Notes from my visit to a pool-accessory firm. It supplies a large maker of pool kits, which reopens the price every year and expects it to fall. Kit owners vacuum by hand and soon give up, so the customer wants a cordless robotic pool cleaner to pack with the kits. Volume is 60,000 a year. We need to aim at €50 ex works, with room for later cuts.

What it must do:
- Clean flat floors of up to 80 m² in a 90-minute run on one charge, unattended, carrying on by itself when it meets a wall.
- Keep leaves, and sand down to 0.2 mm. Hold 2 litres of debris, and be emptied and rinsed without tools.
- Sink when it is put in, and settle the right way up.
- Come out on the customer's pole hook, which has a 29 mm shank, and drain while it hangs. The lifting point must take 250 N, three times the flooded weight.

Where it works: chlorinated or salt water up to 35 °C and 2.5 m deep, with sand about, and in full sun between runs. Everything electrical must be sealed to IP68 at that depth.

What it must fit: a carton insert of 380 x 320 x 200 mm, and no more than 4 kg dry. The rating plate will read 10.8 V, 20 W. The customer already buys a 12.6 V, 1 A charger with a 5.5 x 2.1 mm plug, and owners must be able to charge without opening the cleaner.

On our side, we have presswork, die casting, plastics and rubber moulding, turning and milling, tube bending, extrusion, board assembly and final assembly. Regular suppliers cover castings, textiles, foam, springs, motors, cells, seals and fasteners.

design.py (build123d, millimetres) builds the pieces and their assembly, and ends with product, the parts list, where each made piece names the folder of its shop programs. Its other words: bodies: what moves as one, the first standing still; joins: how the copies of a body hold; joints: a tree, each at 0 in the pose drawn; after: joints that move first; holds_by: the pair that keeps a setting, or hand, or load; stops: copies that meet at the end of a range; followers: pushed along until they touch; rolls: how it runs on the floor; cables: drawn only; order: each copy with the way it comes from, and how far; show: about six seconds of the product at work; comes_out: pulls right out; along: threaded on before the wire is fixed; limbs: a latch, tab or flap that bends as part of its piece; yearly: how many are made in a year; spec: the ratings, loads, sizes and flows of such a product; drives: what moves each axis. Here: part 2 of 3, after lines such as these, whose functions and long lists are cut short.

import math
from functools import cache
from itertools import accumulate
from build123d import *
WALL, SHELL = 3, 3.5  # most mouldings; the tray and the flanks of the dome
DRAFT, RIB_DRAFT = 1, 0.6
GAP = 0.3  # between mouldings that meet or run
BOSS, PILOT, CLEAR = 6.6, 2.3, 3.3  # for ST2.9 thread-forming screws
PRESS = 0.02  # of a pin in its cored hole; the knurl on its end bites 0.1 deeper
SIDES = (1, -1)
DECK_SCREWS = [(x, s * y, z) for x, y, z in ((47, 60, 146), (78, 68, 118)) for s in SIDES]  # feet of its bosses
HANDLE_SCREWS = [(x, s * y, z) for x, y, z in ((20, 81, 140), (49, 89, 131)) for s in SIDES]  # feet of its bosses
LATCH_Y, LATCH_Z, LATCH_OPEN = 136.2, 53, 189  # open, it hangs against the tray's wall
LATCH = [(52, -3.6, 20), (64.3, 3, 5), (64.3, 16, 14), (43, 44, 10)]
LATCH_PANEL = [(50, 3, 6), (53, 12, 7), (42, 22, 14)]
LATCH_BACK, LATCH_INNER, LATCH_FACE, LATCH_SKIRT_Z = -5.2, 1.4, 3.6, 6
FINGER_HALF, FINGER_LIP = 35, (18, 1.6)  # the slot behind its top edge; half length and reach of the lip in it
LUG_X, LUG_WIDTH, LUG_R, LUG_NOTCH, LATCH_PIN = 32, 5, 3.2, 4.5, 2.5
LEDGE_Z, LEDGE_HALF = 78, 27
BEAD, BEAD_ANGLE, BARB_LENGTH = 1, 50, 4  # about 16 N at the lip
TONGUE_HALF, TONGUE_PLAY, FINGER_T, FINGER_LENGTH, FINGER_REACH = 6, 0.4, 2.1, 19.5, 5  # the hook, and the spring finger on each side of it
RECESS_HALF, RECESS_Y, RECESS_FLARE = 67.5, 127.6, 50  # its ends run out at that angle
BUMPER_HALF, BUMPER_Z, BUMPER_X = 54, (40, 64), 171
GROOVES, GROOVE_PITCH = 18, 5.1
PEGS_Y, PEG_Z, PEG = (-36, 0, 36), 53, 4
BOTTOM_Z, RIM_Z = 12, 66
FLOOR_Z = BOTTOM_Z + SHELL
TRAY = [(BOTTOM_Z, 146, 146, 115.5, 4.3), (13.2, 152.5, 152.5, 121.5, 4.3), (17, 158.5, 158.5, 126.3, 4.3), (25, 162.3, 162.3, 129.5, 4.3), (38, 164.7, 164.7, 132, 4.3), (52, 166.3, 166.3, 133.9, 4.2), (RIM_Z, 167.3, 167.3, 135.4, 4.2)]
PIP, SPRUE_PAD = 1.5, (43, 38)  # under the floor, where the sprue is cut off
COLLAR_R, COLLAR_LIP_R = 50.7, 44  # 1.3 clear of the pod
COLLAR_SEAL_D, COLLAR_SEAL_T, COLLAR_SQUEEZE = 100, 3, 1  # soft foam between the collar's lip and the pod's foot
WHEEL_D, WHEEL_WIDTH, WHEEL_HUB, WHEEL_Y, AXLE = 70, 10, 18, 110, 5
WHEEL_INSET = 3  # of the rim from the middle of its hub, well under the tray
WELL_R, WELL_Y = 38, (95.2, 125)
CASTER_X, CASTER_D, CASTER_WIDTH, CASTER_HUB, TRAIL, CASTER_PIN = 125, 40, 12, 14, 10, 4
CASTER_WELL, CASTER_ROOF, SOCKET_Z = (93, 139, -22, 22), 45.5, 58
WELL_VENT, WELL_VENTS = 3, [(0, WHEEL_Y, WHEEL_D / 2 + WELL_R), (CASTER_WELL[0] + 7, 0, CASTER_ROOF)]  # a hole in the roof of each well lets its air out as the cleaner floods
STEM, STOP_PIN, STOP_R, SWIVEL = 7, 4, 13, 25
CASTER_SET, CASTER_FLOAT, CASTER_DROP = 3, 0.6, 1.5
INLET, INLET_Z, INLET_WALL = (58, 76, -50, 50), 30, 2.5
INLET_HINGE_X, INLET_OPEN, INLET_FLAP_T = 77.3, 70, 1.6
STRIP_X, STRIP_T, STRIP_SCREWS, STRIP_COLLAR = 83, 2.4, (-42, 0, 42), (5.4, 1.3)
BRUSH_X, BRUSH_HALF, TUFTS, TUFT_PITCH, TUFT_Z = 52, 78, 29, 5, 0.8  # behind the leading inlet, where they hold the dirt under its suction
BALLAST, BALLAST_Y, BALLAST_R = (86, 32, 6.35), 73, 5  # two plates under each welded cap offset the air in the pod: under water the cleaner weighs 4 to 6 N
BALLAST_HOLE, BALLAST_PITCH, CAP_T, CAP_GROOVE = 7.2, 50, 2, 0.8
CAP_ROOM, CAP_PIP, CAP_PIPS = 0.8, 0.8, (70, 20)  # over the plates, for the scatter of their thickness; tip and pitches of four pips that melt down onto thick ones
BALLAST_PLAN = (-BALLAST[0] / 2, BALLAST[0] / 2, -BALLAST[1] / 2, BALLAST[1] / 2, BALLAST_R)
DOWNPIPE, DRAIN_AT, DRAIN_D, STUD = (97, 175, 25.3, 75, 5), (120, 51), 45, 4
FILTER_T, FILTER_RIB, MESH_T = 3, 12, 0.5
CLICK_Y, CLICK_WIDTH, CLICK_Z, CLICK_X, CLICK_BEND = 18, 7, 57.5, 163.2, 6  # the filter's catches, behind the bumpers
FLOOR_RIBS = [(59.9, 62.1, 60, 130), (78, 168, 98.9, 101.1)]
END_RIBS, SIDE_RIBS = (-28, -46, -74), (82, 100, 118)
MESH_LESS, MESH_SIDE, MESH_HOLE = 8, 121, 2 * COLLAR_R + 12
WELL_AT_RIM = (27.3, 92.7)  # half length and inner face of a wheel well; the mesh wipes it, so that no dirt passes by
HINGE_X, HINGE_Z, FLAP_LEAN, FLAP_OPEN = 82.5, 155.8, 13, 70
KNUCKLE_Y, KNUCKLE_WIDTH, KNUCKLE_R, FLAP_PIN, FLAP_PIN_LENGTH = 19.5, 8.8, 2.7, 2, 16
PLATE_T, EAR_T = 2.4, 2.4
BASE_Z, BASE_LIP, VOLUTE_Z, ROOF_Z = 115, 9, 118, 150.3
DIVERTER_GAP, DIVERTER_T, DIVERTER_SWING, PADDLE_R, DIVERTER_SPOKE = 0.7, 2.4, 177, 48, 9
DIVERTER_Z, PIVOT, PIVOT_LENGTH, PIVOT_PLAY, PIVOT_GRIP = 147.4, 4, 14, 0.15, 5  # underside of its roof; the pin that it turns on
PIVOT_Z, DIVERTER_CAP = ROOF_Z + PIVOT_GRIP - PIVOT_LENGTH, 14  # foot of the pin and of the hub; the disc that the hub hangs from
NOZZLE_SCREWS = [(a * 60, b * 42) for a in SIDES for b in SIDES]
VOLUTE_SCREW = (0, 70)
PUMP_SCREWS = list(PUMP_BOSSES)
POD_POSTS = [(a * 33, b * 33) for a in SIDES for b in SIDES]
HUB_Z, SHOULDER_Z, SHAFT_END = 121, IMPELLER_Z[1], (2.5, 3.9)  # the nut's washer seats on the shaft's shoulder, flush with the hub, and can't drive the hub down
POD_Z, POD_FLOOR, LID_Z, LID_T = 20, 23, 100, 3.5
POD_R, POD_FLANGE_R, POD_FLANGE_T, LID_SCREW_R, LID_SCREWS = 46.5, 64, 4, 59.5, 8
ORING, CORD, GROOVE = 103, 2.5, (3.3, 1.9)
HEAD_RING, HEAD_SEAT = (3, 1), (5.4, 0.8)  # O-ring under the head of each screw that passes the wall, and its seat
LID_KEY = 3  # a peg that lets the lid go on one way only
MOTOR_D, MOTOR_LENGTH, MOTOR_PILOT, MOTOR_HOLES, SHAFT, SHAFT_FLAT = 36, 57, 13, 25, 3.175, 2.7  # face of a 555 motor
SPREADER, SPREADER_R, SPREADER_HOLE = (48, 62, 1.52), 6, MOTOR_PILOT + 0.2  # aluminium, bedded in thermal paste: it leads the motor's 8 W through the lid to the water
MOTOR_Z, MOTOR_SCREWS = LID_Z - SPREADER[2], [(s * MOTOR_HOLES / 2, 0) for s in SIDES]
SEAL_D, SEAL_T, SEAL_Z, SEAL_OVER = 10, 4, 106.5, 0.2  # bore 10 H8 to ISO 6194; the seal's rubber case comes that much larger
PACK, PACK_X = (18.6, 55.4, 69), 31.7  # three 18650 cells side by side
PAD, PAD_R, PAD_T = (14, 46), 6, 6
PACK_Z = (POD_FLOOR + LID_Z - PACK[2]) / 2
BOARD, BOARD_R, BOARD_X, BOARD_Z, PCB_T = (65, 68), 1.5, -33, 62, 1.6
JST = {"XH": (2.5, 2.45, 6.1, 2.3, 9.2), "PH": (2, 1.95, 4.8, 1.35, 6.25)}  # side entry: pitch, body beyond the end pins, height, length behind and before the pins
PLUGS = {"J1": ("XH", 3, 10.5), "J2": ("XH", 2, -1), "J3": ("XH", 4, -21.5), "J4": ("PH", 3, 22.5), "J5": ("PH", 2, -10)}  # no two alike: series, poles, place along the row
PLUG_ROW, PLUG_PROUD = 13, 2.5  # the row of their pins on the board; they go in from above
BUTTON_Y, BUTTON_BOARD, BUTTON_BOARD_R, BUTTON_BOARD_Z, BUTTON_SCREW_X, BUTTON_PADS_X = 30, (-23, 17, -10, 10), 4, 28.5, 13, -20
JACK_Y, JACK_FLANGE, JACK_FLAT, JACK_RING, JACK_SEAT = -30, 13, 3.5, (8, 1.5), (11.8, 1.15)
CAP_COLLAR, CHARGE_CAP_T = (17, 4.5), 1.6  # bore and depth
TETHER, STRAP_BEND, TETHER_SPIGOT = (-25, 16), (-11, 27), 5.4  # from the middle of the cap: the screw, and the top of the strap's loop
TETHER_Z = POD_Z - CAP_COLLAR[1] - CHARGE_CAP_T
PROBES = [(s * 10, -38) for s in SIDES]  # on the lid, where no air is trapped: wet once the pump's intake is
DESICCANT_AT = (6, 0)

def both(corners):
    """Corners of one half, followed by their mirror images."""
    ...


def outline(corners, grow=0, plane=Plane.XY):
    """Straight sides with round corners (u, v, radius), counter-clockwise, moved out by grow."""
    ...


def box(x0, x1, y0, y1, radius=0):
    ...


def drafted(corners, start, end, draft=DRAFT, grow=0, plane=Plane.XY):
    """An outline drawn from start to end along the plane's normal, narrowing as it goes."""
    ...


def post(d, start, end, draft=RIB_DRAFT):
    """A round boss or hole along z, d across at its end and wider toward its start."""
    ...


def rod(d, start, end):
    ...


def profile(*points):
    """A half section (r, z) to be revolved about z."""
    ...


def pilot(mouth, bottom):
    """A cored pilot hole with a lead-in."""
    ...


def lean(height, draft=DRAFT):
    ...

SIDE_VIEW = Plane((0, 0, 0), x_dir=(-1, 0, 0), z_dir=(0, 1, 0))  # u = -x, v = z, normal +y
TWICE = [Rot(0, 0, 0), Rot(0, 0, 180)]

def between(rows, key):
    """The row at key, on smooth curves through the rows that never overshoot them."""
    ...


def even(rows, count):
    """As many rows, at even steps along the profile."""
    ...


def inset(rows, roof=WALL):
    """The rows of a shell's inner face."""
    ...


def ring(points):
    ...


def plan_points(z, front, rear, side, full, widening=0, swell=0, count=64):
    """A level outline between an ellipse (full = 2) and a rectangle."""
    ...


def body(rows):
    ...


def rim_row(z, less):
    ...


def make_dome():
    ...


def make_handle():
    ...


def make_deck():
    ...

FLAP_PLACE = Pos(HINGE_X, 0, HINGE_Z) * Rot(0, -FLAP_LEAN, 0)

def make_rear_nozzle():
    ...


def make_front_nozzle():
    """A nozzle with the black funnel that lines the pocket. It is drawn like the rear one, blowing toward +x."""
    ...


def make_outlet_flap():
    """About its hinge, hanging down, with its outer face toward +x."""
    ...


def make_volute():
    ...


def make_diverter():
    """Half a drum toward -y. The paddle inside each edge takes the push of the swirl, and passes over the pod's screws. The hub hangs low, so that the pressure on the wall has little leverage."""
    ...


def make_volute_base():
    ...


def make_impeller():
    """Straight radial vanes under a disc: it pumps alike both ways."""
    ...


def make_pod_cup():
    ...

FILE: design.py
def make_pod_lid():
    top, neck, lip = LID_Z + LID_T, SEAL_Z + 2 * SEAL_T + 0.3, POD_R + lean(LID_Z - POD_FLOOR) - 0.25
    with BuildPart() as lid:
        revolve(profile((2.2, LID_Z + 4.3), (MOTOR_PILOT / 2 + 0.03, LID_Z + 4.3), (MOTOR_PILOT / 2 + 0.08, LID_Z + 0.4), (MOTOR_PILOT / 2 + 0.5, LID_Z), (lip - 2, LID_Z), (lip - 1.9, LID_Z - 3), (lip - 0.6, LID_Z - 3), (lip - 0.05, LID_Z - 2.2), (lip, LID_Z),
                        (POD_FLANGE_R, LID_Z), (POD_FLANGE_R - 0.1, top), (8.8, top), (8.7, SEAL_Z - 0.8), (7.4, SEAL_Z + 0.5), (7.3, neck), (SEAL_D / 2 + 0.4, neck), (SEAL_D / 2, neck - 0.8), (SEAL_D / 2, SEAL_Z), (2.2, SEAL_Z)), Axis.Z)
        with PolarLocations(0, 4, 45):
            add(drafted(box(8, math.hypot(*POD_POSTS[0]), -0.9, 0.9), top, top + 2.5))
        with Locations(*POD_POSTS):
            add(post(BOSS, top, BASE_Z))
            add(pilot(BASE_Z, top + 1), mode=Mode.SUBTRACT)
        with Locations((0, LID_SCREW_R)):
            add(post(LID_KEY - 0.3, LID_Z, LID_Z - 3.5, 2.5))
        with PolarLocations(LID_SCREW_R, LID_SCREWS, 22.5):
            add(post(BOSS, top, LID_Z + 11.4))
            add(pilot(LID_Z, LID_Z + 9.6), mode=Mode.SUBTRACT)
        with Locations(*MOTOR_SCREWS, *PROBES):
            add([post(HEAD_SEAT[0], top, top - HEAD_SEAT[1]), post(3.2, LID_Z, top, 0)], mode=Mode.SUBTRACT)
    return lid.part


def make_heat_spreader():
    with BuildPart() as plate:
        with BuildSketch():
            RectangleRounded(*SPREADER[:2], SPREADER_R)
            Circle(SPREADER_HOLE / 2, mode=Mode.SUBTRACT)
            with Locations(*MOTOR_SCREWS):
                Circle(CLEAR / 2, mode=Mode.SUBTRACT)
        extrude(amount=SPREADER[2])
    return plate.part


def make_button_boot():
    """On the pod's floor. The button board squeezes its wall; its plunger stands under the switch."""
    with BuildPart() as boot:
        revolve(profile((0, -4.5), (4.8, -4.5), (5.9, -3.5), (6, 0), (9, 0), (8.9, 6.5), (6.7, 6.5), (6.6, 1), (5, 1), (4.9, -3.2), (1.7, -3.2), (1.4, 3.2), (0, 3.2)), Axis.Z)
    return boot.part


def make_charge_cap():
    """Under the collar's rim, with a tab, and a looped strap whose ring is screwed down. It only keeps the pins clean: the socket is sealed."""
    r, inner = CAP_COLLAR[0] / 2, JACK_FLANGE / 2
    with BuildPart() as cap:
        with BuildSketch():
            Circle(r + 2)
            SlotArc(Edge.make_three_point_arc((3, r), STRAP_BEND, TETHER), 4)
            with Locations((r + 2, 0)):
                SlotOverall(10, 7)
            with Locations(TETHER):
                Circle(TETHER_SPIGOT / 2 + 2.3)
                Circle(TETHER_SPIGOT / 2 + 0.05, mode=Mode.SUBTRACT)
        extrude(amount=-CHARGE_CAP_T)
        revolve(profile((inner, 0), (r + 0.5, 0), (r + 0.45, 3.3), (r - 0.3, 4.2), (inner + 0.05, 4.2)), Axis.Z)  # squeezed between the collar and the socket's flange
    return cap.part


def make_collar_seal():
    with BuildPart() as seal:
        with BuildSketch():
            Circle(COLLAR_SEAL_D / 2)
            Circle(COLLAR_LIP_R, mode=Mode.SUBTRACT)
        extrude(amount=COLLAR_SEAL_T)
    return seal.part


def make_pack_pad():
    with BuildPart() as pad:
        with BuildSketch():
            RectangleRounded(*PAD, PAD_R)
        extrude(amount=PAD_T)
    return pad.part


def make_main_board():
    with BuildPart() as board:
        with BuildSketch():
            RectangleRounded(*BOARD, BOARD_R)
        extrude(amount=PCB_T)
    return board.part


def make_button_board():
    with BuildPart() as board:
        add(drafted(box(*BUTTON_BOARD, BUTTON_BOARD_R), 0, PCB_T, 0))
        with GridLocations(2 * BUTTON_SCREW_X, 0, 2, 1):
            Hole(1.6)
    return board.part


# ---- Tray and what it carries

def wheel_well(wall):
    """The room for a side wheel, or the body one wall larger."""
    r, z = WELL_R + wall, WHEEL_D / 2
    drum = drafted([(-r - 0.5, BOTTOM_Z - 1, 0), (r + 0.5, BOTTOM_Z - 1, 0), (r - 0.6, z + r, r - 0.7), (0.6 - r, z + r, r - 0.7)], 85, 130, 0, plane=SIDE_VIEW)
    return drum & drafted(box(-50, 50, WELL_Y[0] - wall, WELL_Y[1] + 0.7 * wall), BOTTOM_Z - 1, 80, RIB_DRAFT)


def pad_cores():
    """The spans in y of the blind pockets that core the axle's pads from above."""
    return [(WELL_Y[0] - 0.5, WHEEL_Y - WHEEL_HUB / 2 - 1.8), (WHEEL_Y + WHEEL_HUB / 2 + 1.8, WELL_Y[1] - 0.4)]


def bumper_holes(end):
    """Behind a bumper: holes for its pegs, and a window for the filter's catch."""
    window = box(CLICK_Y - CLICK_WIDTH / 2 - 0.6, CLICK_Y + CLICK_WIDTH / 2 + 0.6, CLICK_Z - 3, CLICK_Z + 1.2)
    return [*(rod(PEG + 0.04, (161.5, y, PEG_Z), (end, y, PEG_Z)) for y in PEGS_Y), drafted(window, 161.5, end, -DRAFT, plane=Plane.YZ)]


def stop_slot(width, start, end, draft):
    """About a caster's stem: the curved slot of its stop pin, or the hood over it."""
    play = math.degrees(0.15 / STOP_R)
    arc = Edge.make_circle(STOP_R, Plane((0, 0, start), x_dir=(-1, 0, 0)), CASTER_SET + play, CASTER_SET + SWIVEL - play)
    return extrude(Face(arc.offset_2d(width / 2)), end - start, dir=(0, 0, 1), taper=draft, mode=Mode.PRIVATE)


def make_tray():
    rows = even(TRAY, 22)
    inner = inset(rows, SHELL)
    inner = [(FLOOR_Z, *inner[0][1:]), *inner[1:-1], (RIM_Z + 0.5, *inner[-1][1:])]
    ramp = RECESS_HALF + 0.9 + lean(20, RECESS_FLARE)
    recess = lambda grow: drafted(both([(RECESS_HALF + 0.9, RECESS_Y - 0.6, 4), (ramp, RECESS_Y + 19.4, 0)]), BOTTOM_Z - 1, RIM_Z + 1, RIB_DRAFT, grow)
    ballast_posts = [(s * BALLAST_PITCH / 2, BALLAST_Y) for s in SIDES]
    x0, x1, y0, y1 = INLET
    with BuildPart() as room:
        add(body(inner))
        add(post(2 * COLLAR_R + 5.4, FLOOR_Z - 1, RIM_Z + 1), mode=Mode.SUBTRACT)
        with Locations(*TWICE):
            add([recess(WALL), wheel_well(WALL)], mode=Mode.SUBTRACT)
            add(drafted(box(*CASTER_WELL, 8), BOTTOM_Z - 1, CASTER_ROOF + WALL, grow=WALL), mode=Mode.SUBTRACT)
            add(drafted(box(*INLET, 5), BOTTOM_Z - 1, INLET_Z, grow=INLET_WALL), mode=Mode.SUBTRACT)
            add(drafted(box(STRIP_X + 2.6, STRIP_X + 4.5, y0, y1), FLOOR_Z - 1, INLET_Z, RIB_DRAFT), mode=Mode.SUBTRACT)
            with Locations((CASTER_X, 0)):
                add([post(STEM + 4.8, CASTER_ROOF, SOCKET_Z), stop_slot(STOP_PIN + 4.6, CASTER_ROOF + 1, CASTER_ROOF + 7.5, DRAFT)], mode=Mode.SUBTRACT)
            add(drafted(box(*DOWNPIPE), FLOOR_Z - 1, RIM_Z + 1, RIB_DRAFT, WALL) - drafted(box(*DOWNPIPE), FLOOR_Z - 2, RIM_Z + 2, -RIB_DRAFT), mode=Mode.SUBTRACT)
            with Locations(*[(STRIP_X, y) for y in STRIP_SCREWS]):
                add([post(BOSS, FLOOR_Z - 1, INLET_Z), drafted(box(-5, -2, -2.6, 2.6), FLOOR_Z - 1, INLET_Z, RIB_DRAFT)], mode=Mode.SUBTRACT)
            with Locations(*ballast_posts):
                add(post(BOSS, FLOOR_Z - 1, FLOOR_Z + 2 * BALLAST[2] - 1), mode=Mode.SUBTRACT)
            for y in END_RIBS:  # ribs stiffen floor and walls, and keep the debris from sliding about
                add(drafted(box(146, 170, y - 1.2, y + 1.2), FLOOR_Z - 1, RIM_Z - 8, RIB_DRAFT), mode=Mode.SUBTRACT)
            for s in SIDES:
                for u0, u1, v0, v1 in FLOOR_RIBS:
                    add(drafted(box(s * u0, s * u1, v0, v1), FLOOR_Z - 1, FLOOR_Z + 20, RIB_DRAFT), mode=Mode.SUBTRACT)
                for x in SIDE_RIBS:
                    add(drafted(box(s * x - 1.2, s * x + 1.2, 107, 140), FLOOR_Z - 1, RIM_Z - 8, RIB_DRAFT), mode=Mode.SUBTRACT)
    axle_z = WHEEL_D / 2
    with BuildPart() as bearings:  # two pads in each well; the axle snaps up into a saddle in each
        add(drafted(box(-4.7, 4.7, WELL_Y[0] - 1, WELL_Y[1] + 0.5), axle_z + WELL_R + 1, axle_z - 6, RIB_DRAFT))
        add(drafted(box(-10, 10, WHEEL_Y - WHEEL_HUB / 2 - 0.4, WHEEL_Y + WHEEL_HUB / 2 + 0.4), axle_z - 6, 80, RIB_DRAFT), mode=Mode.SUBTRACT)
        add(rod(AXLE + 0.04, (0, 90, axle_z), (0, 130, axle_z)), mode=Mode.SUBTRACT)
        add(drafted(both([(3.2, axle_z - 6.5, 0), (AXLE / 2 - 0.22, axle_z - 2.5, 0), (AXLE / 2 - 0.22, axle_z, 0)]), 90, 130, 0, plane=SIDE_VIEW), mode=Mode.SUBTRACT)
    with BuildPart() as drain:  # six windows round a hub
        add(post(DRAIN_D - 4, FLOOR_Z, BOTTOM_Z))
        add(post(STUD + 6, BOTTOM_Z, FLOOR_Z), mode=Mode.SUBTRACT)
        with PolarLocations(0, 6):
            add(drafted(box(STUD, DRAIN_D / 2, -0.8, 0.8), BOTTOM_Z, FLOOR_Z), mode=Mode.SUBTRACT)
    lug = [(RECESS_Y - 1, LATCH_Z - 9, 0), (LATCH_Y - 5.4, LATCH_Z - LUG_R, 0), (LATCH_Y + LUG_R, LATCH_Z - LUG_R, LUG_R - 0.1), (LATCH_Y + LUG_R, LATCH_Z + LUG_R, LUG_R - 0.1), (RECESS_Y - 1, LATCH_Z + LUG_R, 0)]
    with BuildPart() as tray:
        add(body(rows))
        with Locations(*TWICE):
            add(wheel_well(WALL) & drafted(box(-50, 50, 80, 130), RIM_Z - 5, 90, 0))
            add(recess(0), mode=Mode.SUBTRACT)
        add(room.part, mode=Mode.SUBTRACT)
        add([post(2 * COLLAR_R, RIM_Z + 1, FLOOR_Z, DRAFT), post(2 * COLLAR_LIP_R, FLOOR_Z, BOTTOM_Z, 0)], mode=Mode.SUBTRACT)
        with Locations(*TWICE):
            add([wheel_well(0), drafted(box(*CASTER_WELL, 8), BOTTOM_Z - 1, CASTER_ROOF), drafted(box(*INLET, 5), BOTTOM_Z - 1, INLET_Z + 1)], mode=Mode.SUBTRACT)
            add([Pos(x, y) * post(WELL_VENT, z + WALL + 1, z - 1) for x, y, z in WELL_VENTS], mode=Mode.SUBTRACT)
            add(bearings.part)
            add([drafted(box(-2.7, 2.7, *span), 80, axle_z + AXLE / 2 + 4, RIB_DRAFT) for span in pad_cores()], mode=Mode.SUBTRACT)
            add(drafted(box(-LUG_X - 8, LUG_X + 8, RECESS_Y - 0.5, 140), RIM_Z + 1, LATCH_Z, RIB_DRAFT), mode=Mode.SUBTRACT)  # draft above the lugs
            add([drafted(lug, x - 5, x + 5, 0, plane=Plane.YZ) & drafted(box(x - LUG_WIDTH / 2, x + LUG_WIDTH / 2, 120, 145), LATCH_Z, z, RIB_DRAFT) for x in (-LUG_X, LUG_X) for z in (40, 60)])
            add(rod(LATCH_PIN + GAP, (-40, LATCH_Y, LATCH_Z), (40, LATCH_Y, LATCH_Z)), mode=Mode.SUBTRACT)
            add(bumper_holes(170), mode=Mode.SUBTRACT)
            with Locations((CASTER_X, 0)):
                add([post(STEM + GAP, CASTER_ROOF, SOCKET_Z), stop_slot(STOP_PIN + GAP, CASTER_ROOF, CASTER_ROOF + 5.2, RIB_DRAFT)], mode=Mode.SUBTRACT)
            with Locations(*[(STRIP_X, y) for y in STRIP_SCREWS]):
                add(pilot(INLET_Z, FLOOR_Z), mode=Mode.SUBTRACT)
            with Locations(*ballast_posts):
                add(post(3, FLOOR_Z + 2 * BALLAST[2], FLOOR_Z), mode=Mode.SUBTRACT)
            with Locations((0, BALLAST_Y)):  # the cap's groove
                add(drafted(box(*BALLAST_PLAN), FLOOR_Z - CAP_GROOVE, FLOOR_Z, 0, CAP_T + 0.6) - drafted(box(*BALLAST_PLAN), BOTTOM_Z, RIM_Z, 0, 0.3), mode=Mode.SUBTRACT)
            with Locations(DRAIN_AT):
                add([drain.part, post(STUD, BOTTOM_Z, FLOOR_Z, 0)], mode=Mode.SUBTRACT)
        add(Pos(*SPRUE_PAD) * post(7, BOTTOM_Z, BOTTOM_Z - PIP))
        with BuildSketch(Plane.XY.offset(BOTTOM_Z)):  # slots for the brushes' hooks
            with GridLocations(2 * BRUSH_X, 2 * BRUSH_HALF - 2.4, 2, 2):
                Rectangle(6.4, 2.6)
        extrude(amount=SHELL, mode=Mode.SUBTRACT)
    return tray.part


def make_latch():
    """About its hinge, with its outer face toward +y. The tongue carries the tray on the plain middle of the ledge; its two fingers click over the beads, and bear on the ledge to take up its play."""
    low, tip = LEDGE_Z - LATCH_Z, TONGUE_HALF + FINGER_LENGTH
    under, seat = LEDGE_Z - LATCH_Z + BEAD + 0.2, LEDGE_Z - LATCH_Z + TONGUE_PLAY
    top = under + FINGER_T
    fingers = [(-FINGER_REACH, under, 0), (LATCH_INNER + 0.5, under, 0), (LATCH_INNER + 0.5, top, 0), (-FINGER_REACH, top - 0.1, 0)]
    tongue = [(-4, under, 0), (-2.2, seat + 0.05, 0), (LATCH_INNER + 0.5, seat, 0), (LATCH_INNER + 0.5, under, 0)]
    taper = both([(TONGUE_HALF, seat, 0), (tip - 2 * BARB_LENGTH, under, 0)])  # the tongue runs out under the fingers, and thickens their roots
    barb = [(-4, under, 0), (-1.9, low, 0), (-0.3 - lean(under - low, 90 - BEAD_ANGLE), low, 0), (-0.3, under, 0)]
    lip, reach = FINGER_LIP
    slot = both([(FINGER_HALF, -15, 0), (FINGER_HALF, 0.6, 3.5), (lip + 3, 0.6, 3), (lip, 0.6 - reach, 3)])
    eye = [(-3, -2.9, 2.7), (LATCH_INNER + 0.5, -3.1, 0), (LATCH_INNER + 0.5, 3.3, 0), (-3, 2.9, 2.7)]
    with BuildPart() as latch:
        add(drafted(both(LATCH), LATCH_BACK, LATCH_FACE, 3, plane=SIDE_VIEW))
        fillet(latch.faces().sort_by(Axis.Y)[-1].edges(), 1.5)
        add(drafted(both(LATCH_PANEL), LATCH_FACE, LATCH_FACE + 0.7, 60, plane=SIDE_VIEW))
        add(drafted(both(LATCH), LATCH_BACK, LATCH_INNER, 3, -2.2, SIDE_VIEW), mode=Mode.SUBTRACT)
        add(drafted(box(-70, 70, -10, LATCH_SKIRT_Z), LATCH_BACK - 1, LATCH_INNER, 3, plane=SIDE_VIEW), mode=Mode.SUBTRACT)
        add(drafted(slot, LATCH[-1][1] - 5, 50, 0), mode=Mode.SUBTRACT)
        add([drafted(fingers, -tip, tip, 0, plane=Plane.YZ), drafted(tongue, -tip, tip, 0, plane=Plane.YZ) & drafted(taper, LATCH_BACK, LATCH_FACE, 0, plane=SIDE_VIEW)])
        add([drafted(box(s * TONGUE_HALF, s * (tip + 2), -0.3, LATCH_INNER, 0.8), low, top + 1, 0) for s in SIDES], mode=Mode.SUBTRACT)
        add(drafted([(LATCH_INNER, -3, 0), (LATCH_INNER + 1, -3, 0), (LATCH_INNER + 1, top, 0), (LATCH_INNER - 0.35, top, 0)], -tip, tip, 0, plane=Plane.YZ))  # draft for the slide
        for s in SIDES:
            x = s * LUG_X
            add(drafted(barb, s * (tip - BARB_LENGTH), s * tip, 0, plane=Plane.YZ))
            add(drafted(eye, x - 7, x + 7, 0, plane=Plane.YZ) & drafted(box(-x - 6.1, -x + 6.1, -4, 4), LATCH_INNER + 0.5, -4, plane=SIDE_VIEW))
            add(drafted(box(-x - LUG_WIDTH / 2 - GAP, -x + LUG_WIDTH / 2 + GAP, -10, LUG_NOTCH), -4, 5, plane=SIDE_VIEW), mode=Mode.SUBTRACT)
            add(rod(LATCH_PIN - PRESS, (x - 6.2, 0, 0), (x + 6.2, 0, 0)), mode=Mode.SUBTRACT)
    return latch.part


def bumper_back():
    """Corners in SIDE_VIEW of the bumper's back, which lies on the tray's wall."""
    return [(-between([row[:2] for row in TRAY], z)[0] - 0.05, z, 0) for z in (BUMPER_Z[0] - 1, PEG_Z - 2.5, BUMPER_Z[1] + 0.5)]


def make_bumper():
    """In its place at the rear; three mushroom pegs pull through the tray's wall."""
    low, high = BUMPER_Z
    crest, back = low + 11, bumper_back()
    side = [(-BUMPER_X, crest, 6), (2.9 - BUMPER_X, low - 1, 0), *back, (-BUMPER_X, high + 0.5, 0)]
    neck = -back[1][0] - SHELL - 0.15
    with BuildPart() as bumper:
        add(drafted(box(-BUMPER_HALF, BUMPER_HALF, low, high, 5), 164, 173, 5, 0.3, Plane.YZ))
        add(drafted(side, -60, 60, 0, plane=SIDE_VIEW), mode=Mode.INTERSECT)
        with GridLocations(0, GROOVE_PITCH, 1, GROOVES):
            add(drafted([(0.6 - BUMPER_X, crest, 0), (-BUMPER_X - 2, crest + 0.5, 0), (-BUMPER_X - 2, low - 1, 0), (3.6 - BUMPER_X, low - 1, 0)], -0.5, 0.5, 0, plane=SIDE_VIEW), mode=Mode.SUBTRACT)
        with Locations(*[Pos(neck, y, PEG_Z) * Rot(0, 90, 0) for y in PEGS_Y]):
            add(Solid.revolve(profile((0, -3.5), (1.2, -3.5), (PEG / 2 + 0.4, -0.5), (PEG / 2 + 0.4, 0), (PEG / 2, 0), (PEG / 2, SHELL + 0.8), (0, SHELL + 0.8)), 360, Axis.Z))
    return bumper.part


def wheel(d, width, hub, bore, ribs, inset=0):
    """Hub, middle web and crowned rim, with ribs on both sides; its axis is z."""
    r, hub_r = d / 2, bore / 2 + 2.2

    def half(end):
        return [(bore / 2 + 0.12, 0), (bore / 2 + 0.12 + lean(end), end - 0.4), (bore / 2 + 0.7, end), (hub_r, end), (hub_r + lean(end), 1.3), (r - 2.8, 1.3), (r - 2.5, width / 2), (r - 1, width / 2), (r - 0.2, width / 2 - 1), (r, 0)]

    with BuildPart() as part:
        revolve(profile(*half(hub / 2 + inset), *((u, -v) for u, v in half(hub / 2 - inset)[-2:0:-1])), Axis.Z)
        with PolarLocations(0, ribs):
            add([drafted(box(hub_r - 1, r - 1.8, -0.8, 0.8), 0, s * (width / 2 - 1.5)) for s in SIDES])
    return part.part


def make_side_wheel():
    return wheel(WHEEL_D, WHEEL_WIDTH, WHEEL_HUB, AXLE, 8, WHEEL_INSET)


def make_caster_wheel():
    return wheel(CASTER_D, CASTER_WIDTH, CASTER_HUB, CASTER_PIN, 6)

def make_caster_fork():
    """About its stem, standing on the floor, with the wheel trailing toward -x."""
    z, under, top = CASTER_D / 2, CASTER_D + 2, CASTER_ROOF - 1
    with BuildPart() as fork:
        add(drafted(box(-19, 7, -10.5, 10.5, 2), top, z - 7, RIB_DRAFT))
        add(drafted([(TRAIL - 4.6, z - 6, 5.4), (TRAIL + 5.6, z - 6, 5.4), (19.4, top + 1, 0), (-10, top + 1, 0)], -12, 12, 0, plane=SIDE_VIEW), mode=Mode.INTERSECT)
        add(drafted(box(-30, 20, -CASTER_HUB / 2 - 0.4, CASTER_HUB / 2 + 0.4), z - 7, under, RIB_DRAFT), mode=Mode.SUBTRACT)
        add([post(STEM + 4, top, CASTER_ROOF - CASTER_FLOAT), post(STEM - 0.05, top, SOCKET_Z + CASTER_DROP)])
        with Locations((-STOP_R, 0)):
            add(post(STOP_PIN - 0.1, top, CASTER_ROOF + 4.2))
        add(pilot(SOCKET_Z + CASTER_DROP, top - 0.5), mode=Mode.SUBTRACT)
        add(rod(CASTER_PIN - PRESS, (-TRAIL, -12, z), (-TRAIL, 12, z)), mode=Mode.SUBTRACT)
    return fork.part


def make_inlet_flap():
    """On its seat, with the thin hinge along y; the ribbed leaf lies toward -x."""
    tip, tail, half = INLET[0] - WALL - INLET_HINGE_X, STRIP_X + 4.5 - INLET_HINGE_X, INLET[3] + 3
    with BuildPart() as flap:
        add(drafted([(tip, -half, 7), (tail, -half, 1), (tail, half, 1), (tip, half, 7)], 0, INLET_FLAP_T, 0))
        add(drafted(box(-1.5, 1.5, -60, 60), INLET_FLAP_T, 0.7, 35), mode=Mode.SUBTRACT)
        with GridLocations(0, 20, 1, 5):
            add(drafted(box(tip + 2, -3.5, -0.8, 0.8), INLET_FLAP_T, INLET_FLAP_T + 1.2, 5))
        with Locations(*[(STRIP_X - INLET_HINGE_X, y) for y in STRIP_SCREWS]):
            Hole(STRIP_COLLAR[0] / 2 + 0.1)
    return flap.part


def make_clamp_strip():
    with BuildPart() as strip:
        add(drafted(box(-3.6, 4.5, -INLET[3] - 3, INLET[3] + 3, 1.5), 0, STRIP_T + 1.5, 2))
        add(drafted(box(-5, 3.1, -INLET[3] - 5, INLET[3] + 5), STRIP_T + 1.6, STRIP_T, 2), mode=Mode.SUBTRACT)
        with Locations(*[(0, y) for y in STRIP_SCREWS]):
            add(post(STRIP_COLLAR[0], 0, -STRIP_COLLAR[1]))
            Hole(CLEAR / 2)
    return strip.part


def make_drain_flap():
    """An umbrella valve under the floor, on a stud that pulls through."""
    with BuildPart() as flap:
        revolve(profile((0, -1.8), (3, -1.8), (4.5, -1.1), (DRAIN_D / 2, -0.7), (DRAIN_D / 2, 0), (STUD / 2, 0), (STUD / 2, SHELL), (STUD / 2 + 0.6, SHELL), (STUD / 2 + 0.6, SHELL + 0.6), (1.2, SHELL + 3.5), (1, SHELL + 7), (0, SHELL + 7)), Axis.Z)
    return flap.part


def make_ballast():
    with BuildPart() as plate:
        with BuildSketch():
            RectangleRounded(*BALLAST[:2], BALLAST_R)
            with GridLocations(BALLAST_PITCH, 0, 2, 1):
                Circle(BALLAST_HOLE / 2, mode=Mode.SUBTRACT)
        extrude(amount=BALLAST[2])
    return plate.part


def make_ballast_cap():
    """Over two plates, and welded into a groove of the floor all round, so that no water reaches the steel."""
    height = 2 * BALLAST[2] + CAP_ROOM
    with BuildPart() as cap:
        add(drafted(box(*BALLAST_PLAN), -CAP_GROOVE, height + CAP_T, grow=CAP_T + 0.45))
        fillet(cap.faces().sort_by(Axis.Z)[-1].edges(), 1.5)
        add(drafted(box(*BALLAST_PLAN), -CAP_GROOVE, height, grow=0.45), mode=Mode.SUBTRACT)
        with GridLocations(*CAP_PIPS, 2, 2):
            add(post(CAP_PIP, height, height - CAP_ROOM + 0.05, 30))
    return cap.part


def make_brush_holder():
    """Under the floor, along y; a hook at each end snaps through it."""
    h = BRUSH_HALF
    with BuildPart() as holder:
        add(drafted(box(-3.6, 3.6, 3.2 - h, h - 3.2), 0, -5.5, 2))
        for s in SIDES:
            hook = [(h - 4, -5.5), (h - 0.1, -5.5), (h, SHELL + 0.1), (h + 0.6, SHELL + 0.1), (h + 0.6, SHELL + 0.5), (h - 0.6, SHELL + 3), (h - 1.3, SHELL + 3), (h - 1.45, -4), (h - 3.05, -4), (h - 3.2, 0), (h - 4, 0)]
            add(drafted([(s * u, v, 0) for u, v in hook[::s]], -3, 3, 0, plane=Plane.YZ))
        add(drafted(box(-1.48, 1.48, -TUFTS * TUFT_PITCH / 2 - 0.2, TUFTS * TUFT_PITCH / 2 + 0.2), -5.5, -WALL, 0), mode=Mode.SUBTRACT)
    return holder.part


def filter_outline(z, less, side_y, notch):
    """The tray's plan, less the recesses at the latches and the wheel wells."""
    with BuildSketch(Plane.XY.offset(z)) as sketch:
        add(Face(ring(plan_points(*rim_row(0, less)))))
        with Locations(*TWICE):
            add(Face(outline(box(-RECESS_HALF - less, RECESS_HALF + less, side_y, 150))), mode=Mode.SUBTRACT)
            add(Face(outline(box(-WELL_AT_RIM[0] - notch, WELL_AT_RIM[0] + notch, WELL_AT_RIM[1] - notch, 150))), mode=Mode.SUBTRACT)
    return sketch.sketch


def make_filter_frame():
    top = RIM_Z + FILTER_T
    catch = [(RIM_Z, CLICK_X - 2, 0), (RIM_Z, CLICK_X - 0.4, 0), (CLICK_Z + 1.5, CLICK_X - 0.3, 0), (CLICK_Z + 0.2, CLICK_X + 0.8, 0), (CLICK_Z - 0.2, CLICK_X + 0.8, 0), (CLICK_Z - 2.5, CLICK_X - 0.4, 0), (CLICK_Z - 2.5, CLICK_X - 1.7, 0)]
    with BuildPart() as windows:
        extrude(filter_outline(RIM_Z, 14, 114, 9), FILTER_T)
        with Locations(*TWICE):  # open over each downpipe, within a border for the mesh
            add(drafted(box(*DOWNPIPE), RIM_Z, top, 0, 10), mode=Mode.SUBTRACT)
            add(drafted(box(*DOWNPIPE), RIM_Z, top, 0) & body([rim_row(RIM_Z - 1, 7), rim_row(top + 1, 7)]))
        with BuildSketch(Plane.XY.offset(RIM_Z)):
            Circle(COLLAR_R + 12)
            with GridLocations(0, 80, 1, 3):
                Rectangle(340, 4)
            Rectangle(340, 4)
            with GridLocations(76, 0, 4, 1):
                Rectangle(4, 280)
        extrude(amount=FILTER_T, mode=Mode.SUBTRACT)
    with BuildPart() as frame:
        extrude(filter_outline(RIM_Z, 0.4, RECESS_Y - GAP, 0.4), FILTER_T)
        add(windows.part, mode=Mode.SUBTRACT)
        revolve(profile((COLLAR_R + 3.3, RIM_Z - 5), (COLLAR_R + 4.8, RIM_Z - 5), (COLLAR_R + 5, RIM_Z), (COLLAR_R + 3, RIM_Z)), Axis.Z)
        add(post(2 * COLLAR_R + 2.2, RIM_Z, RIM_Z + FILTER_T, 0), mode=Mode.SUBTRACT)
        with Locations(*TWICE):  # at each end a catch, a grip and stiffening ribs; tabs centre it in the tray
            add(drafted(box(CLICK_X - 1.8, CLICK_X + 0.1, -25, 8), RIM_Z, RIM_Z - 5, 3))
            add(drafted(box(CLICK_X - 0.4, CLICK_X + 1.2, CLICK_Y - CLICK_WIDTH / 2, CLICK_Y + CLICK_WIDTH / 2), RIM_Z, top, -DRAFT), mode=Mode.SUBTRACT)
            add(drafted(catch, 0, 30, 0, plane=Plane.ZX) & drafted(box(150, 170, CLICK_Y - CLICK_WIDTH / 2, CLICK_Y + CLICK_WIDTH / 2), RIM_Z, 50, RIB_DRAFT))
            for s in SIDES:
                add(drafted(box(s * 80, s * 92, TRAY[-1][3] - SHELL - 5.2, TRAY[-1][3] - SHELL - 3.3), RIM_Z, RIM_Z - 5, 3))
                add(drafted(box(s * 38 - 1.1, s * 38 + 1.1, 40, 120), top, top + FILTER_RIB))
                add(drafted(box(38, 150, s * 80 - 1.1, s * 80 + 1.1), top, top + FILTER_RIB))
            add(drafted(box(112.9, 115.1, -112, 112), top, top + FILTER_RIB))
            add(drafted(box(112.9, 115.1, -22, 22), top, top + 18) & drafted(both([(24, RIM_Z, 0), (15, top + 17, 5)]), 110, 120, 0, plane=Plane.YZ))
            add(drafted(box(COLLAR_R + 5, 152, -1.1, 1.1), top, top + FILTER_RIB))
        revolve(profile((COLLAR_R + 4, top), (COLLAR_R + 6.2, top), (COLLAR_R + 6, top + FILTER_RIB), (COLLAR_R + 4.2, top + FILTER_RIB)), Axis.Z)
    return frame.part


def make_filter_mesh():
    """180 micron nylon, welded under the frame."""
    with BuildPart() as mesh:
        extrude(filter_outline(0, MESH_LESS, MESH_SIDE, 0), MESH_T)
        Hole(MESH_HOLE / 2)
        with Locations(*TWICE):
            add(drafted(box(*DOWNPIPE), 0, MESH_T, 0, WALL), mode=Mode.SUBTRACT)
    return mesh.part


# ---- Bought parts

def make_tapping_screw(length):
    with BuildPart() as part:
        revolve(profile((0, -length), (0.3, -length), (1.45, 2.3 - length), (1.45, 0), (2.75, 0), (2.75, 1.2), (2.3, 1.9), (1.65, 2.4), (0, 2.4)), Axis.Z)
        with BuildSketch(Plane.XY.offset(2.4)):
            Rectangle(2.9, 0.7)
            Rectangle(0.7, 2.9)
        extrude(amount=-1.2, mode=Mode.SUBTRACT)
    return part.part


def make_flange_screw(length):
    with BuildPart() as part:
        revolve(profile((0, -length), (1.15, -length), (1.5, 0.35 - length), (1.5, 0), (3.45, 0), (3.45, 0.7), (2.6, 0.7), (2.1, 1.3), (1.3, 1.65), (0, 1.65)), Axis.Z)
        with BuildSketch(Plane.XY.offset(1.65)):
            RegularPolygon(1, 6, major_radius=False)
        extrude(amount=-1.1, mode=Mode.SUBTRACT)
    return part.part


def make_washer(bore, outside, thickness):
    with BuildPart() as washer:
        revolve(profile((bore / 2, 0), (outside / 2, 0), (outside / 2, thickness), (bore / 2, thickness)), Axis.Z)
    return washer.part


def make_nut(d, flats, height, collar=0):
    with BuildPart() as nut:
        with BuildSketch():
            RegularPolygon(flats / 2, 6, major_radius=False)
        extrude(amount=height)
        if collar:
            add(post(flats - 0.9, height, height + collar, 10))
        Hole(d / 2)
    return nut.part


def make_dowel(d, length):
    with BuildPart() as pin:
        add(post(d, 0, length, 0))
        chamfer(pin.edges().filter_by(GeomType.CIRCLE), d / 10)
    return pin.part


def make_oring(bore, cord):
    with BuildPart() as oring:
        Torus((bore + cord) / 2, cord / 2)
    return oring.part


def make_motor():
    """Can, end bell and two tags, under its front face."""
    r, end = MOTOR_D / 2, -MOTOR_LENGTH
    with BuildPart() as motor:
        revolve(profile((SHAFT / 2 + 0.02, 4), (MOTOR_PILOT / 2, 4), (MOTOR_PILOT / 2, 0), (r - 1, 0), (r, -1), (r, -7), (r + 1, -7), (r + 1, -44), (r, -44), (r, end), (6.5, end), (6.5, end - 4), (SHAFT / 2 + 0.02, end - 4)), Axis.Z)
        with Locations(*MOTOR_SCREWS):
            add(post(3, 0, -6, 0), mode=Mode.SUBTRACT)
            add(drafted(box(-2, 2, -0.3, 0.3), end, end - 6, 0))
    return motor.part


def make_motor_shaft():
    shoulder, (thread, length) = SHOULDER_Z - MOTOR_Z, SHAFT_END
    with BuildPart() as shaft:
        add([post(SHAFT, -MOTOR_LENGTH - 4, shoulder, 0), post(thread, shoulder, shoulder + length, 0)])
        add(drafted(box(SHAFT_FLAT - SHAFT / 2, 3, -3, 3), HUB_Z - MOTOR_Z, shoulder, 0), mode=Mode.SUBTRACT)
    return shaft.part


def make_shaft_seal():
    with BuildPart() as seal:
        revolve(profile((SHAFT / 2, 0), ((SEAL_D + SEAL_OVER) / 2, 0), ((SEAL_D + SEAL_OVER) / 2, SEAL_T), (4, SEAL_T), (4, 1.2), (2.8, 1.2), (2.8, 3.4), (SHAFT / 2, 3.4)), Axis.Z)
    return seal.part


def make_pack():
    """Three sleeved cells, with the protection board across their top."""
    d, width, height = PACK
    with BuildPart() as pack:
        with BuildSketch():
            with GridLocations(0, (width - d) / 2, 1, 3):
                Circle(d / 2)
            Rectangle(d - 5, width - d)
        extrude(amount=height - 4)
        add(drafted(box(-d / 2, d / 2, -width / 2, width / 2, d / 2 - 0.1), height - 4, height, 0))
    return pack.part


def make_jack():
    """For a 5.5 x 2.1 plug; its back is potted."""
    with BuildPart() as jack:
        revolve(profile((0, -13), (3.25, -13), (3.25, -8), (4, -8), (4, 0), (JACK_FLANGE / 2, 0), (JACK_FLANGE / 2, 2), (2.85, 2), (2.85, -7), (1, -7), (1, 0.5), (0, 0.5)), Axis.Z)
        add(drafted(box(JACK_FLAT, 5, -5, 5), -JACK_SEAT[1], -8, 0), mode=Mode.SUBTRACT)
    return jack.part


def make_lug():
    with BuildPart() as lug:
        with BuildSketch():
            Circle(3)
            Rectangle(7, 2.6, align=(Align.MIN, Align.CENTER))
            Circle(1.6, mode=Mode.SUBTRACT)
        extrude(amount=0.5)
        add(rod(2.4, (5, 0, 1.1), (9, 0, 1.1)))
    return lug.part


def make_socket(series, poles):
    """About the middle of its pins, with its mouth toward +y."""
    pitch, margin, height, back, front = JST[series]
    half = (poles - 1) * pitch / 2 + margin
    with BuildPart() as socket:
        add(drafted(box(-half, half, -back, front), 0, height, 0))
        add([drafted(box(0.8 - half, half - 0.8, front - 5, front), 0.8, height - 0.8, 0), drafted(box(-0.8, 0.8, front - 4, front), height - 1, height, 0)], mode=Mode.SUBTRACT)
        add(drafted(box(1 - half, half - 1, -back, front - 6), 0, height, 0), mode=Mode.SUBTRACT)
    return socket.part


def make_plug(series, poles):
    pitch, margin, height, _, front = JST[series]
    half = (poles - 1) * pitch / 2 + margin - 0.8
    with BuildPart() as plug:
        add([drafted(box(-half, half, front - 5, front + PLUG_PROUD), 0.79, height - 0.79, 0), drafted(box(-0.7, 0.7, front - 3.8, front + PLUG_PROUD), height - 1, height - 0.1, 0)])
    return plug.part


def make_desiccant():
    with BuildPart() as sachet:
        add(drafted(box(-7, 7, -14, 14), 0, 6, 0))
        fillet(sachet.edges(), 1.8)
    return sachet.part


def make_bristles():
    """Tufts that skim the floor without carrying the cleaner, on a barbed back. The barbs stand 0.3 further before they are pressed in"""
    length, reach = TUFTS * TUFT_PITCH, BOTTOM_Z - WALL - TUFT_Z
    with BuildPart() as bristles:
        add(drafted(both([(1.45, -3, 0), (1.45, -2, 0), (1.52, -2, 0), (1.25, -1, 0), (1.52, -1, 0), (1.25, 0, 0)]), -length / 2, length / 2, 0, plane=SIDE_VIEW))
        with GridLocations(0, TUFT_PITCH, 1, TUFTS):
            add(post(2.4, -reach, -3, 6))
    return bristles.part


# ---- Places

DOWN = Rot(180, 0, 0)
ALONG_X, ALONG_Y = Rot(0, 90, 0), Rot(-90, 0, 0)
ENDS = TWICE[::-1]  # front, then rear
LATCH_PLACES = [turn * Pos(0, LATCH_Y, LATCH_Z) for turn in ENDS]
WHEEL_PLACES = [turn * Pos(0, WHEEL_Y, WHEEL_D / 2) * ALONG_Y for turn in ENDS]
CASTER_PLACES = [turn * Pos(CASTER_X, 0, 0) * Rot(0, 0, CASTER_SET) for turn in ENDS]
CASTER_AXLE = Pos(-TRAIL, 0, CASTER_D / 2) * ALONG_Y
CASTER_ACROSS = list((Rot(0, 0, CASTER_SET) * ALONG_Y).z_axis.direction)
BALLAST_PLACES = [turn * Pos(0, BALLAST_Y, FLOOR_Z) for turn in ENDS]
BOARD_PLACE = Plane((BOARD_X, 0, BOARD_Z), x_dir=(0, 1, 0), z_dir=(1, 0, 0)).location
PLUG_PLACES = {f"{series}{poles}": BOARD_PLACE * Pos(x, PLUG_ROW, PCB_T) for series, poles, x in PLUGS.values()}
SOCKETS, PLUG_COPIES = ([f"{name} {kind}-1" for kind in PLUG_PLACES] for name in ("Socket", "Plug"))
PAD_PLACES = [Pos(PACK_X, 0, POD_FLOOR), Pos(PACK_X, 0, PACK_Z + PACK[2]), Pos(BOARD_X - 1, 0, LID_Z - PAD_T)]  # under and over the pack, and over the main board's edge
LID_SPOTS = [(LID_SCREW_R * math.cos(a), LID_SCREW_R * math.sin(a)) for a in (math.radians(22.5 + 360 / LID_SCREWS * k) for k in range(LID_SCREWS))]
STRIP_Z = INLET_Z + STRIP_COLLAR[1]  # the strip stands on its collars and squeezes the flap's tail
UP, UNDER = [0, 0, 1], [0, 0, -1]


def named(name, *numbers):
    return [f"{name}-{n}" for n in numbers]


def many(name, count):
    return named(name, *range(1, count + 1))


def put(copies, way=UP, travel=30):
    return {"put": [copies] if isinstance(copies, str) else copies, "from": way, "travel": travel}


def pin_at(ref, pole):
    series, poles, y = PLUGS[ref]
    pitch, _, height, _, front = JST[series]
    return [BOARD_X + PCB_T + height / 2, y - (pole - (poles - 1) / 2) * pitch, BOARD_Z + PLUG_ROW + front + PLUG_PROUD]


def wire(d, colour, ref, pole, *stations):
    """A lead from a pole of a plug on the main board, through stations (point, direction)."""
    return {"d": d, "finish": f"{colour} plastic", "through": [["cover", pin_at(ref, pole), UP], *(["cover", list(point), list(way)] for point, way in stations)]}


def moulded(name, material, finish, **more):
    return {name: {"folder": name.lower().replace(" ", "_"), "material": material, "finish": finish, **more}}


BLACK = "#1d1e20 plastic"
MOTOR = "brushed DC motor 555, 12 V 20 W, 2500 rpm unloaded, long shaft with flat and M2.5 end"
TAG_Z = MOTOR_Z - MOTOR_LENGTH - 4
PAD_TOP = BUTTON_BOARD_Z + PCB_T

POD = ["Pod cup-1", "Pod lid-1", "Pod O-ring-1", "Motor-1", "Heat spreader-1", *many("Shaft seal", 2), *many("Motor screw", 2), *many("Screw O-ring", 4), *many("Lid screw", LID_SCREWS), "Battery pack-1", *many("Pack pad", 3),
       "Main board-1", *SOCKETS, *PLUG_COPIES, "Button board-1", "Button boot-1", *many("Board screw", 2), "Charging socket-1", "Socket O-ring-1", "Socket nut-1", "Charge cap-1", "Tether washer-1", "Tether screw-1",
       *many("Water electrode", 2), *many("Electrode lug", 2), *many("Electrode nut", 2), "Desiccant-1"]
COVER = ["Dome-1", "Handle-1", *many("Handle screw", 4), "Deck-1", *many("Deck screw", 4), "Front nozzle-1", "Rear nozzle-1", "Volute-1", "Diverter pin-1", "Volute base-1", *many("Volute screw", 5), *many("Pod screw", 4),
         *many("Pump screw", 4), *POD]

if __name__ == "__main__":
    short, long = make_tapping_screw(9.5), make_tapping_screw(13)
    flap, latch, bumper, side_wheel, caster_wheel, fork = make_outlet_flap(), make_latch(), make_bumper(), make_side_wheel(), make_caster_wheel(), make_caster_fork()
    inlet_flap, strip, drain_flap, ballast, ballast_cap, holder, bristles = make_inlet_flap(), make_clamp_strip(), make_drain_flap(), make_ballast(), make_ballast_cap(), make_brush_holder(), make_bristles()
    flanged, head_ring, washer, pad, seal = make_flange_screw(8), make_oring(*HEAD_RING), make_washer(4.3, 9, 0.8), make_pack_pad(), make_shaft_seal()
    assembly = Compound(children=[
        Location() * make_tray(),  # Tray-1
        Location() * make_dome(),  # Dome-1
        Location() * make_handle(),  # Handle-1
        *[Pos(x, y, z - WALL) * DOWN * long for x, y, z in HANDLE_SCREWS],  # Handle screw
        Location() * make_deck(),  # Deck-1
        *[Pos(x, y, z - WALL) * DOWN * short for x, y, z in DECK_SCREWS],  # Deck screw
        ENDS[0] * make_front_nozzle(),  # Front nozzle-1
        ENDS[1] * make_rear_nozzle(),  # Rear nozzle-1
        *[turn * FLAP_PLACE * flap for turn in ENDS],  # Outlet flap
        *[turn * Pos(HINGE_X, s * KNUCKLE_Y - FLAP_PIN_LENGTH / 2, HINGE_Z) * ALONG_Y * make_dowel(FLAP_PIN, FLAP_PIN_LENGTH) for turn in ENDS for s in SIDES],  # Flap pin
        Location() * make_volute(),  # Volute-1
        Pos(0, 0, PIVOT_Z) * make_dowel(PIVOT, PIVOT_LENGTH),  # Diverter pin-1
        Rot(0, 0, -DIVERTER_SWING / 2) * make_diverter(),  # Diverter-1
        Location() * make_volute_base(),  # Volute base-1
        *[Pos(x, y, BASE_Z - EAR_T * ((x, y) != VOLUTE_SCREW)) * DOWN * long for x, y in (*NOZZLE_SCREWS, VOLUTE_SCREW)],  # Volute screw
        *[Pos(x, y, VOLUTE_Z) * short for x, y in POD_POSTS],  # Pod screw
        *[Pos(x, y, BASE_Z) * DOWN * short for x, y in PUMP_SCREWS],  # Pump screw
        Location() * make_impeller(),  # Impeller-1
        Pos(0, 0, SHOULDER_Z) * make_washer(2.7, 6, 0.5),  # Impeller washer-1
        Pos(0, 0, SHOULDER_Z + 0.5) * make_nut(SHAFT_END[0], 5, 2, 0.75),  # Impeller nut-1
        Location() * make_pod_cup(),  # Pod cup-1
        Location() * make_pod_lid(),  # Pod lid-1
        Pos(0, 0, LID_Z - GROOVE[1] / 2) * make_oring(ORING, CORD),  # Pod O-ring-1
        *[Pos(x, y, LID_Z - POD_FLANGE_T) * DOWN * long for x, y in LID_SPOTS],  # Lid screw
        Pos(0, 0, MOTOR_Z) * make_heat_spreader(),  # Heat spreader-1
        Pos(0, 0, MOTOR_Z) * make_motor(),  # Motor-1
        Pos(0, 0, MOTOR_Z) * make_motor_shaft(),  # Motor shaft-1
        *[Pos(0, 0, SEAL_Z + k * SEAL_T) * seal for k in range(2)],  # Shaft seal
        *[Pos(x, y, LID_Z + LID_T) * flanged for x, y in MOTOR_SCREWS],  # Motor screw
        *[Pos(x, y, LID_Z + LID_T - HEAD_SEAT[1] / 2) * head_ring for x, y in (*MOTOR_SCREWS, *PROBES)],  # Screw O-ring
        *[Pos(x, y, LID_Z + LID_T) * flanged for x, y in PROBES],  # Water electrode
        *[Pos(x, y, LID_Z) * Rot(0, 180, 0) * make_lug() for x, y in PROBES],  # Electrode lug
        *[Pos(x, y, LID_Z - 0.5) * DOWN * make_nut(3, 5.5, 2.4, 1.6) for x, y in PROBES],  # Electrode nut
        Pos(PACK_X, 0, PACK_Z) * make_pack(),  # Battery pack-1
        *[place * pad for place in PAD_PLACES],  # Pack pad
        BOARD_PLACE * make_main_board(),  # Main board-1
        PLUG_PLACES["XH3"] * make_socket("XH", 3),  # Socket XH3-1
        PLUG_PLACES["XH2"] * make_socket("XH", 2),  # Socket XH2-1
        PLUG_PLACES["XH4"] * make_socket("XH", 4),  # Socket XH4-1
        PLUG_PLACES["PH3"] * make_socket("PH", 3),  # Socket PH3-1
        PLUG_PLACES["PH2"] * make_socket("PH", 2),  # Socket PH2-1
        PLUG_PLACES["XH3"] * make_plug("XH", 3),  # Plug XH3-1
        PLUG_PLACES["XH2"] * make_plug("XH", 2),  # Plug XH2-1
        PLUG_PLACES["XH4"] * make_plug("XH", 4),  # Plug XH4-1
        PLUG_PLACES["PH3"] * make_plug("PH", 3),  # Plug PH3-1
        PLUG_PLACES["PH2"] * make_plug("PH", 2),  # Plug PH2-1
        Pos(0, BUTTON_Y, PAD_TOP) * DOWN * make_button_board(),  # Button board-1
        Pos(0, BUTTON_Y, POD_FLOOR) * make_button_boot(),  # Button boot-1
        *[Pos(s * BUTTON_SCREW_X, BUTTON_Y, PAD_TOP) * short for s in SIDES],  # Board screw
        Pos(0, JACK_Y, POD_Z) * DOWN * make_jack(),  # Charging socket-1
        Pos(0, JACK_Y, POD_Z + JACK_SEAT[1] / 2) * make_oring(*JACK_RING),  # Socket O-ring-1
        Pos(0, JACK_Y, POD_FLOOR) * make_nut(8, 13, 4),  # Socket nut-1
        Pos(0, JACK_Y, POD_Z - CAP_COLLAR[1]) * make_charge_cap(),  # Charge cap-1
        Pos(0, JACK_Y, TETHER_Z) * Pos(*TETHER) * DOWN * washer,  # Tether washer-1
        Pos(0, JACK_Y, TETHER_Z - 0.8) * Pos(*TETHER) * DOWN * make_tapping_screw(6.5),  # Tether screw-1
        Pos(*DESICCANT_AT, POD_FLOOR) * make_desiccant(),  # Desiccant-1
        Pos(0, 0, FLOOR_Z) * make_collar_seal(),  # Collar seal-1
        Location() * make_filter_frame(),  # Filter frame-1
        Pos(0, 0, RIM_Z - MESH_T) * make_filter_mesh(),  # Filter mesh-1
        *[place * latch for place in LATCH_PLACES],  # Latch
        *[place * Pos(s * LUG_X - 6, 0, 0) * ALONG_X * make_dowel(LATCH_PIN, 12) for place in LATCH_PLACES for s in SIDES],  # Latch pin
        *[turn * bumper for turn in ENDS],  # Bumper
        *[place * Pos(0, 0, -WHEEL_INSET) * side_wheel for place in WHEEL_PLACES],  # Side wheel
        *[place * Pos(0, 0, -14) * make_dowel(AXLE, 28) for place in WHEEL_PLACES],  # Wheel axle
        *[place * fork for place in CASTER_PLACES],  # Caster fork
        *[place * CASTER_AXLE * caster_wheel for place in CASTER_PLACES],  # Caster wheel
        *[place * CASTER_AXLE * Pos(0, 0, -10) * make_dowel(CASTER_PIN, 20) for place in CASTER_PLACES],  # Caster pin
        *[place * Pos(0, 0, SOCKET_Z + CASTER_DROP) * washer for place in CASTER_PLACES],  # Caster washer
        *[place * Pos(0, 0, SOCKET_Z + CASTER_DROP + 0.8) * short for place in CASTER_PLACES],  # Caster screw
        *[turn * Pos(INLET_HINGE_X, 0, INLET_Z) * inlet_flap for turn in ENDS],  # Inlet flap
        *[turn * Pos(STRIP_X, 0, STRIP_Z) * strip for turn in ENDS],  # Clamp strip
        *[turn * Pos(STRIP_X, y, STRIP_Z + STRIP_T) * long for turn in ENDS for y in STRIP_SCREWS],  # Strip screw
        *[turn * Pos(*DRAIN_AT, BOTTOM_Z) * drain_flap for turn in ENDS],  # Drain flap
        *[place * Pos(0, 0, k * BALLAST[2]) * ballast for k in range(2) for place in BALLAST_PLACES],  # Ballast plate
        *[place * ballast_cap for place in BALLAST_PLACES],  # Ballast cap
        *[turn * Pos(BRUSH_X, 0, BOTTOM_Z) * holder for turn in ENDS],  # Brush holder
        *[turn * Pos(BRUSH_X, 0, BOTTOM_Z - WALL) * bristles for turn in ENDS],  # Bristle strip
    ])

product = {
    "name": "Cordless robotic pool cleaner",
    "yearly": 60000,
    "pieces": {
        **moulded("Dome", "ABS", "#646b6e plastic"), **moulded("Tray", "ABS", "#2a2b2d plastic"), **moulded("Handle", "PC-ABS", "#1793e6 plastic"), **moulded("Deck", "ABS", BLACK),
        **moulded("Front nozzle", "ABS", BLACK), **moulded("Rear nozzle", "ABS", BLACK), **moulded("Outlet flap", "acetal (POM)", "#2a2b2d plastic"), **moulded("Latch", "PC-ABS", "#2a2b2d plastic"),
        **moulded("Bumper", "TPE", "#323335 rubber"), **moulded("Volute", "ABS", BLACK), **moulded("Volute base", "ABS", BLACK), **moulded("Impeller", "PP-GF30", "white plastic"),
        **moulded("Pod cup", "PC-ABS", "#3c4043 plastic"), **moulded("Pod lid", "PC-ABS", "#3c4043 plastic"), **moulded("Button boot", "silicone", "#d8dcdf rubber"), **moulded("Charge cap", "silicone", "#1793e6 rubber"),
        **moulded("Filter frame", "PP", "#9aa0a4 plastic"), **moulded("Side wheel", "acetal (POM)", BLACK), **moulded("Caster wheel", "acetal (POM)", BLACK), **moulded("Caster fork", "acetal (POM)", BLACK),
        **moulded("Inlet flap", "silicone", "#4a4d50 rubber"), **moulded("Clamp strip", "ABS", BLACK), **moulded("Drain flap", "silicone", "#4a4d50 rubber"), **moulded("Brush holder", "PP", BLACK),
        **moulded("Diverter", "acetal (POM)", "white plastic"), **moulded("Ballast cap", "ABS", "#2a2b2d plastic"),
        "Filter mesh": {"folder": "filter_mesh", "material": "fabric", "finish": "white fabric"},
        "Collar seal": {"folder": "collar_seal", "material": "foam", "finish": "black foam"},
        "Heat spreader": {"folder": "heat_spreader", "material": "aluminium 5052-H32", "finish": "aluminium"},
        "Pack pad": {"folder": "pack_pad", "material": "foam", "finish": "black foam"},
        "Ballast plate": {"folder": "ballast_plate", "material": "mild steel S235", "finish": "zinc steel"},
        "Main board": {"folder": "main_board", "material": "FR4", "finish": "green plastic"},
        "Button board": {"folder": "button_board", "material": "FR4", "finish": "green plastic"},
        "Motor": {"bought": MOTOR, "finish": "zinc steel", "material": "mild steel S235", "grams": 255,
                  "threads": [{"male": False, "d": 3, "pitch": 0.5, "from": [x, y, 0], "to": [x, y, -6]} for x, y in MOTOR_SCREWS]},
        "Motor shaft": {"bought": MOTOR, "finish": "stainless steel", "material": "stainless steel 316", "grams": 7,
                        "threads": [{"male": True, "d": SHAFT_END[0], "pitch": 0.45, "from": [0, 0, SHOULDER_Z - MOTOR_Z], "to": [0, 0, SHOULDER_Z + SHAFT_END[1] - MOTOR_Z]}]},
        "Shaft seal": {"bought": "radial shaft seal 3.175x10x4, NBR, stainless spring", "finish": "black rubber", "material": "rubber NBR", "grams": 0.5},
        "Battery pack": {"bought": "Li-ion battery pack 3S1P, 10.8 V 3.4 Ah, with protection board and thermistor", "finish": "#2a6fd6 plastic", "material": "PVC", "grams": 155},
        "Charging socket": {"bought": "watertight DC socket 5.5x2.1, M8x1, potted, IP68 without plug or cap", "finish": "nickel", "material": "brass C360", "grams": 4,
                            "threads": [{"male": True, "d": 8, "pitch": 1, "from": [0, 0, -JACK_SEAT[1]], "to": [0, 0, -8]}]},
        "Socket nut": {"bought": "ISO4035 M8x1"},
        "Pod O-ring": {"bought": f"ORING {ORING}x{CORD}", "material": "silicone", "finish": "#c8502d rubber"},
        "Socket O-ring": {"bought": "ORING {}x{}".format(*JACK_RING), "material": "silicone", "finish": "#c8502d rubber"},
        "Screw O-ring": {"bought": "ORING {}x{}".format(*HEAD_RING), "material": "silicone", "finish": "#c8502d rubber"},
        **{name: {"bought": f"flanged button screw ISO 7380-2 M3x8 A4{more}", "finish": "stainless steel", "material": "stainless steel 316", "grams": 0.6,
                  "threads": [{"male": True, "d": 3, "pitch": 0.5, "from": [0, 0, 0], "to": [0, 0, -8]}]} for name, more in (("Motor screw", ", with locking patch"), ("Water electrode", ""))},
        "Electrode lug": {"bought": "crimp ring terminal M3", "finish": "tin", "material": "brass C260", "grams": 0.25},
        **{f"{name} {series}{poles}": {"bought": f"JST {series} {kind}, {poles} poles, {3 if series == 'XH' else 2} A", "finish": "white plastic", "material": "PA6", "grams": 0.3}
           for series, poles, _ in PLUGS.values() for name, kind in (("Socket", "side-entry socket"), ("Plug", "keyed plug"))},
        "Desiccant": {"bought": "self-adhesive silica gel sachet 2 g", "finish": "white fabric", "material": "fabric", "grams": 2},
        "Bristle strip": {"bought": "nylon strip brush 145 x 9 with barbed back", "finish": "#1793e6 plastic", "material": "PA6", "grams": 2},
        **{name: {"bought": size, "finish": "stainless steel", "material": "stainless steel 316"} for size, names in {
            "TAPPING 2.9x13": ["Handle screw", "Volute screw", "Lid screw", "Strip screw"], "TAPPING 2.9x9.5": ["Deck screw", "Pod screw", "Pump screw", "Board screw", "Caster screw"], "TAPPING 2.9x6.5": ["Tether screw"],
            "ISO10511 M2.5": ["Impeller nut"], "ISO10511 M3": ["Electrode nut"], "ISO7089 M2.5": ["Impeller washer"], "ISO7089 M4": ["Caster washer", "Tether washer"],
            "ISO2338 5x28": ["Wheel axle"]}.items() for name in names},
        **{name: {"bought": f"knurled pin {d}x{length}, stainless", "finish": "stainless steel", "material": "stainless steel 316", "grams": grams}
           for name, d, length, grams in (("Flap pin", FLAP_PIN, FLAP_PIN_LENGTH, 0.4), ("Latch pin", LATCH_PIN, 12, 0.5), ("Caster pin", CASTER_PIN, 20, 2), ("Diverter pin", PIVOT, PIVOT_LENGTH, 1.4))},
    },
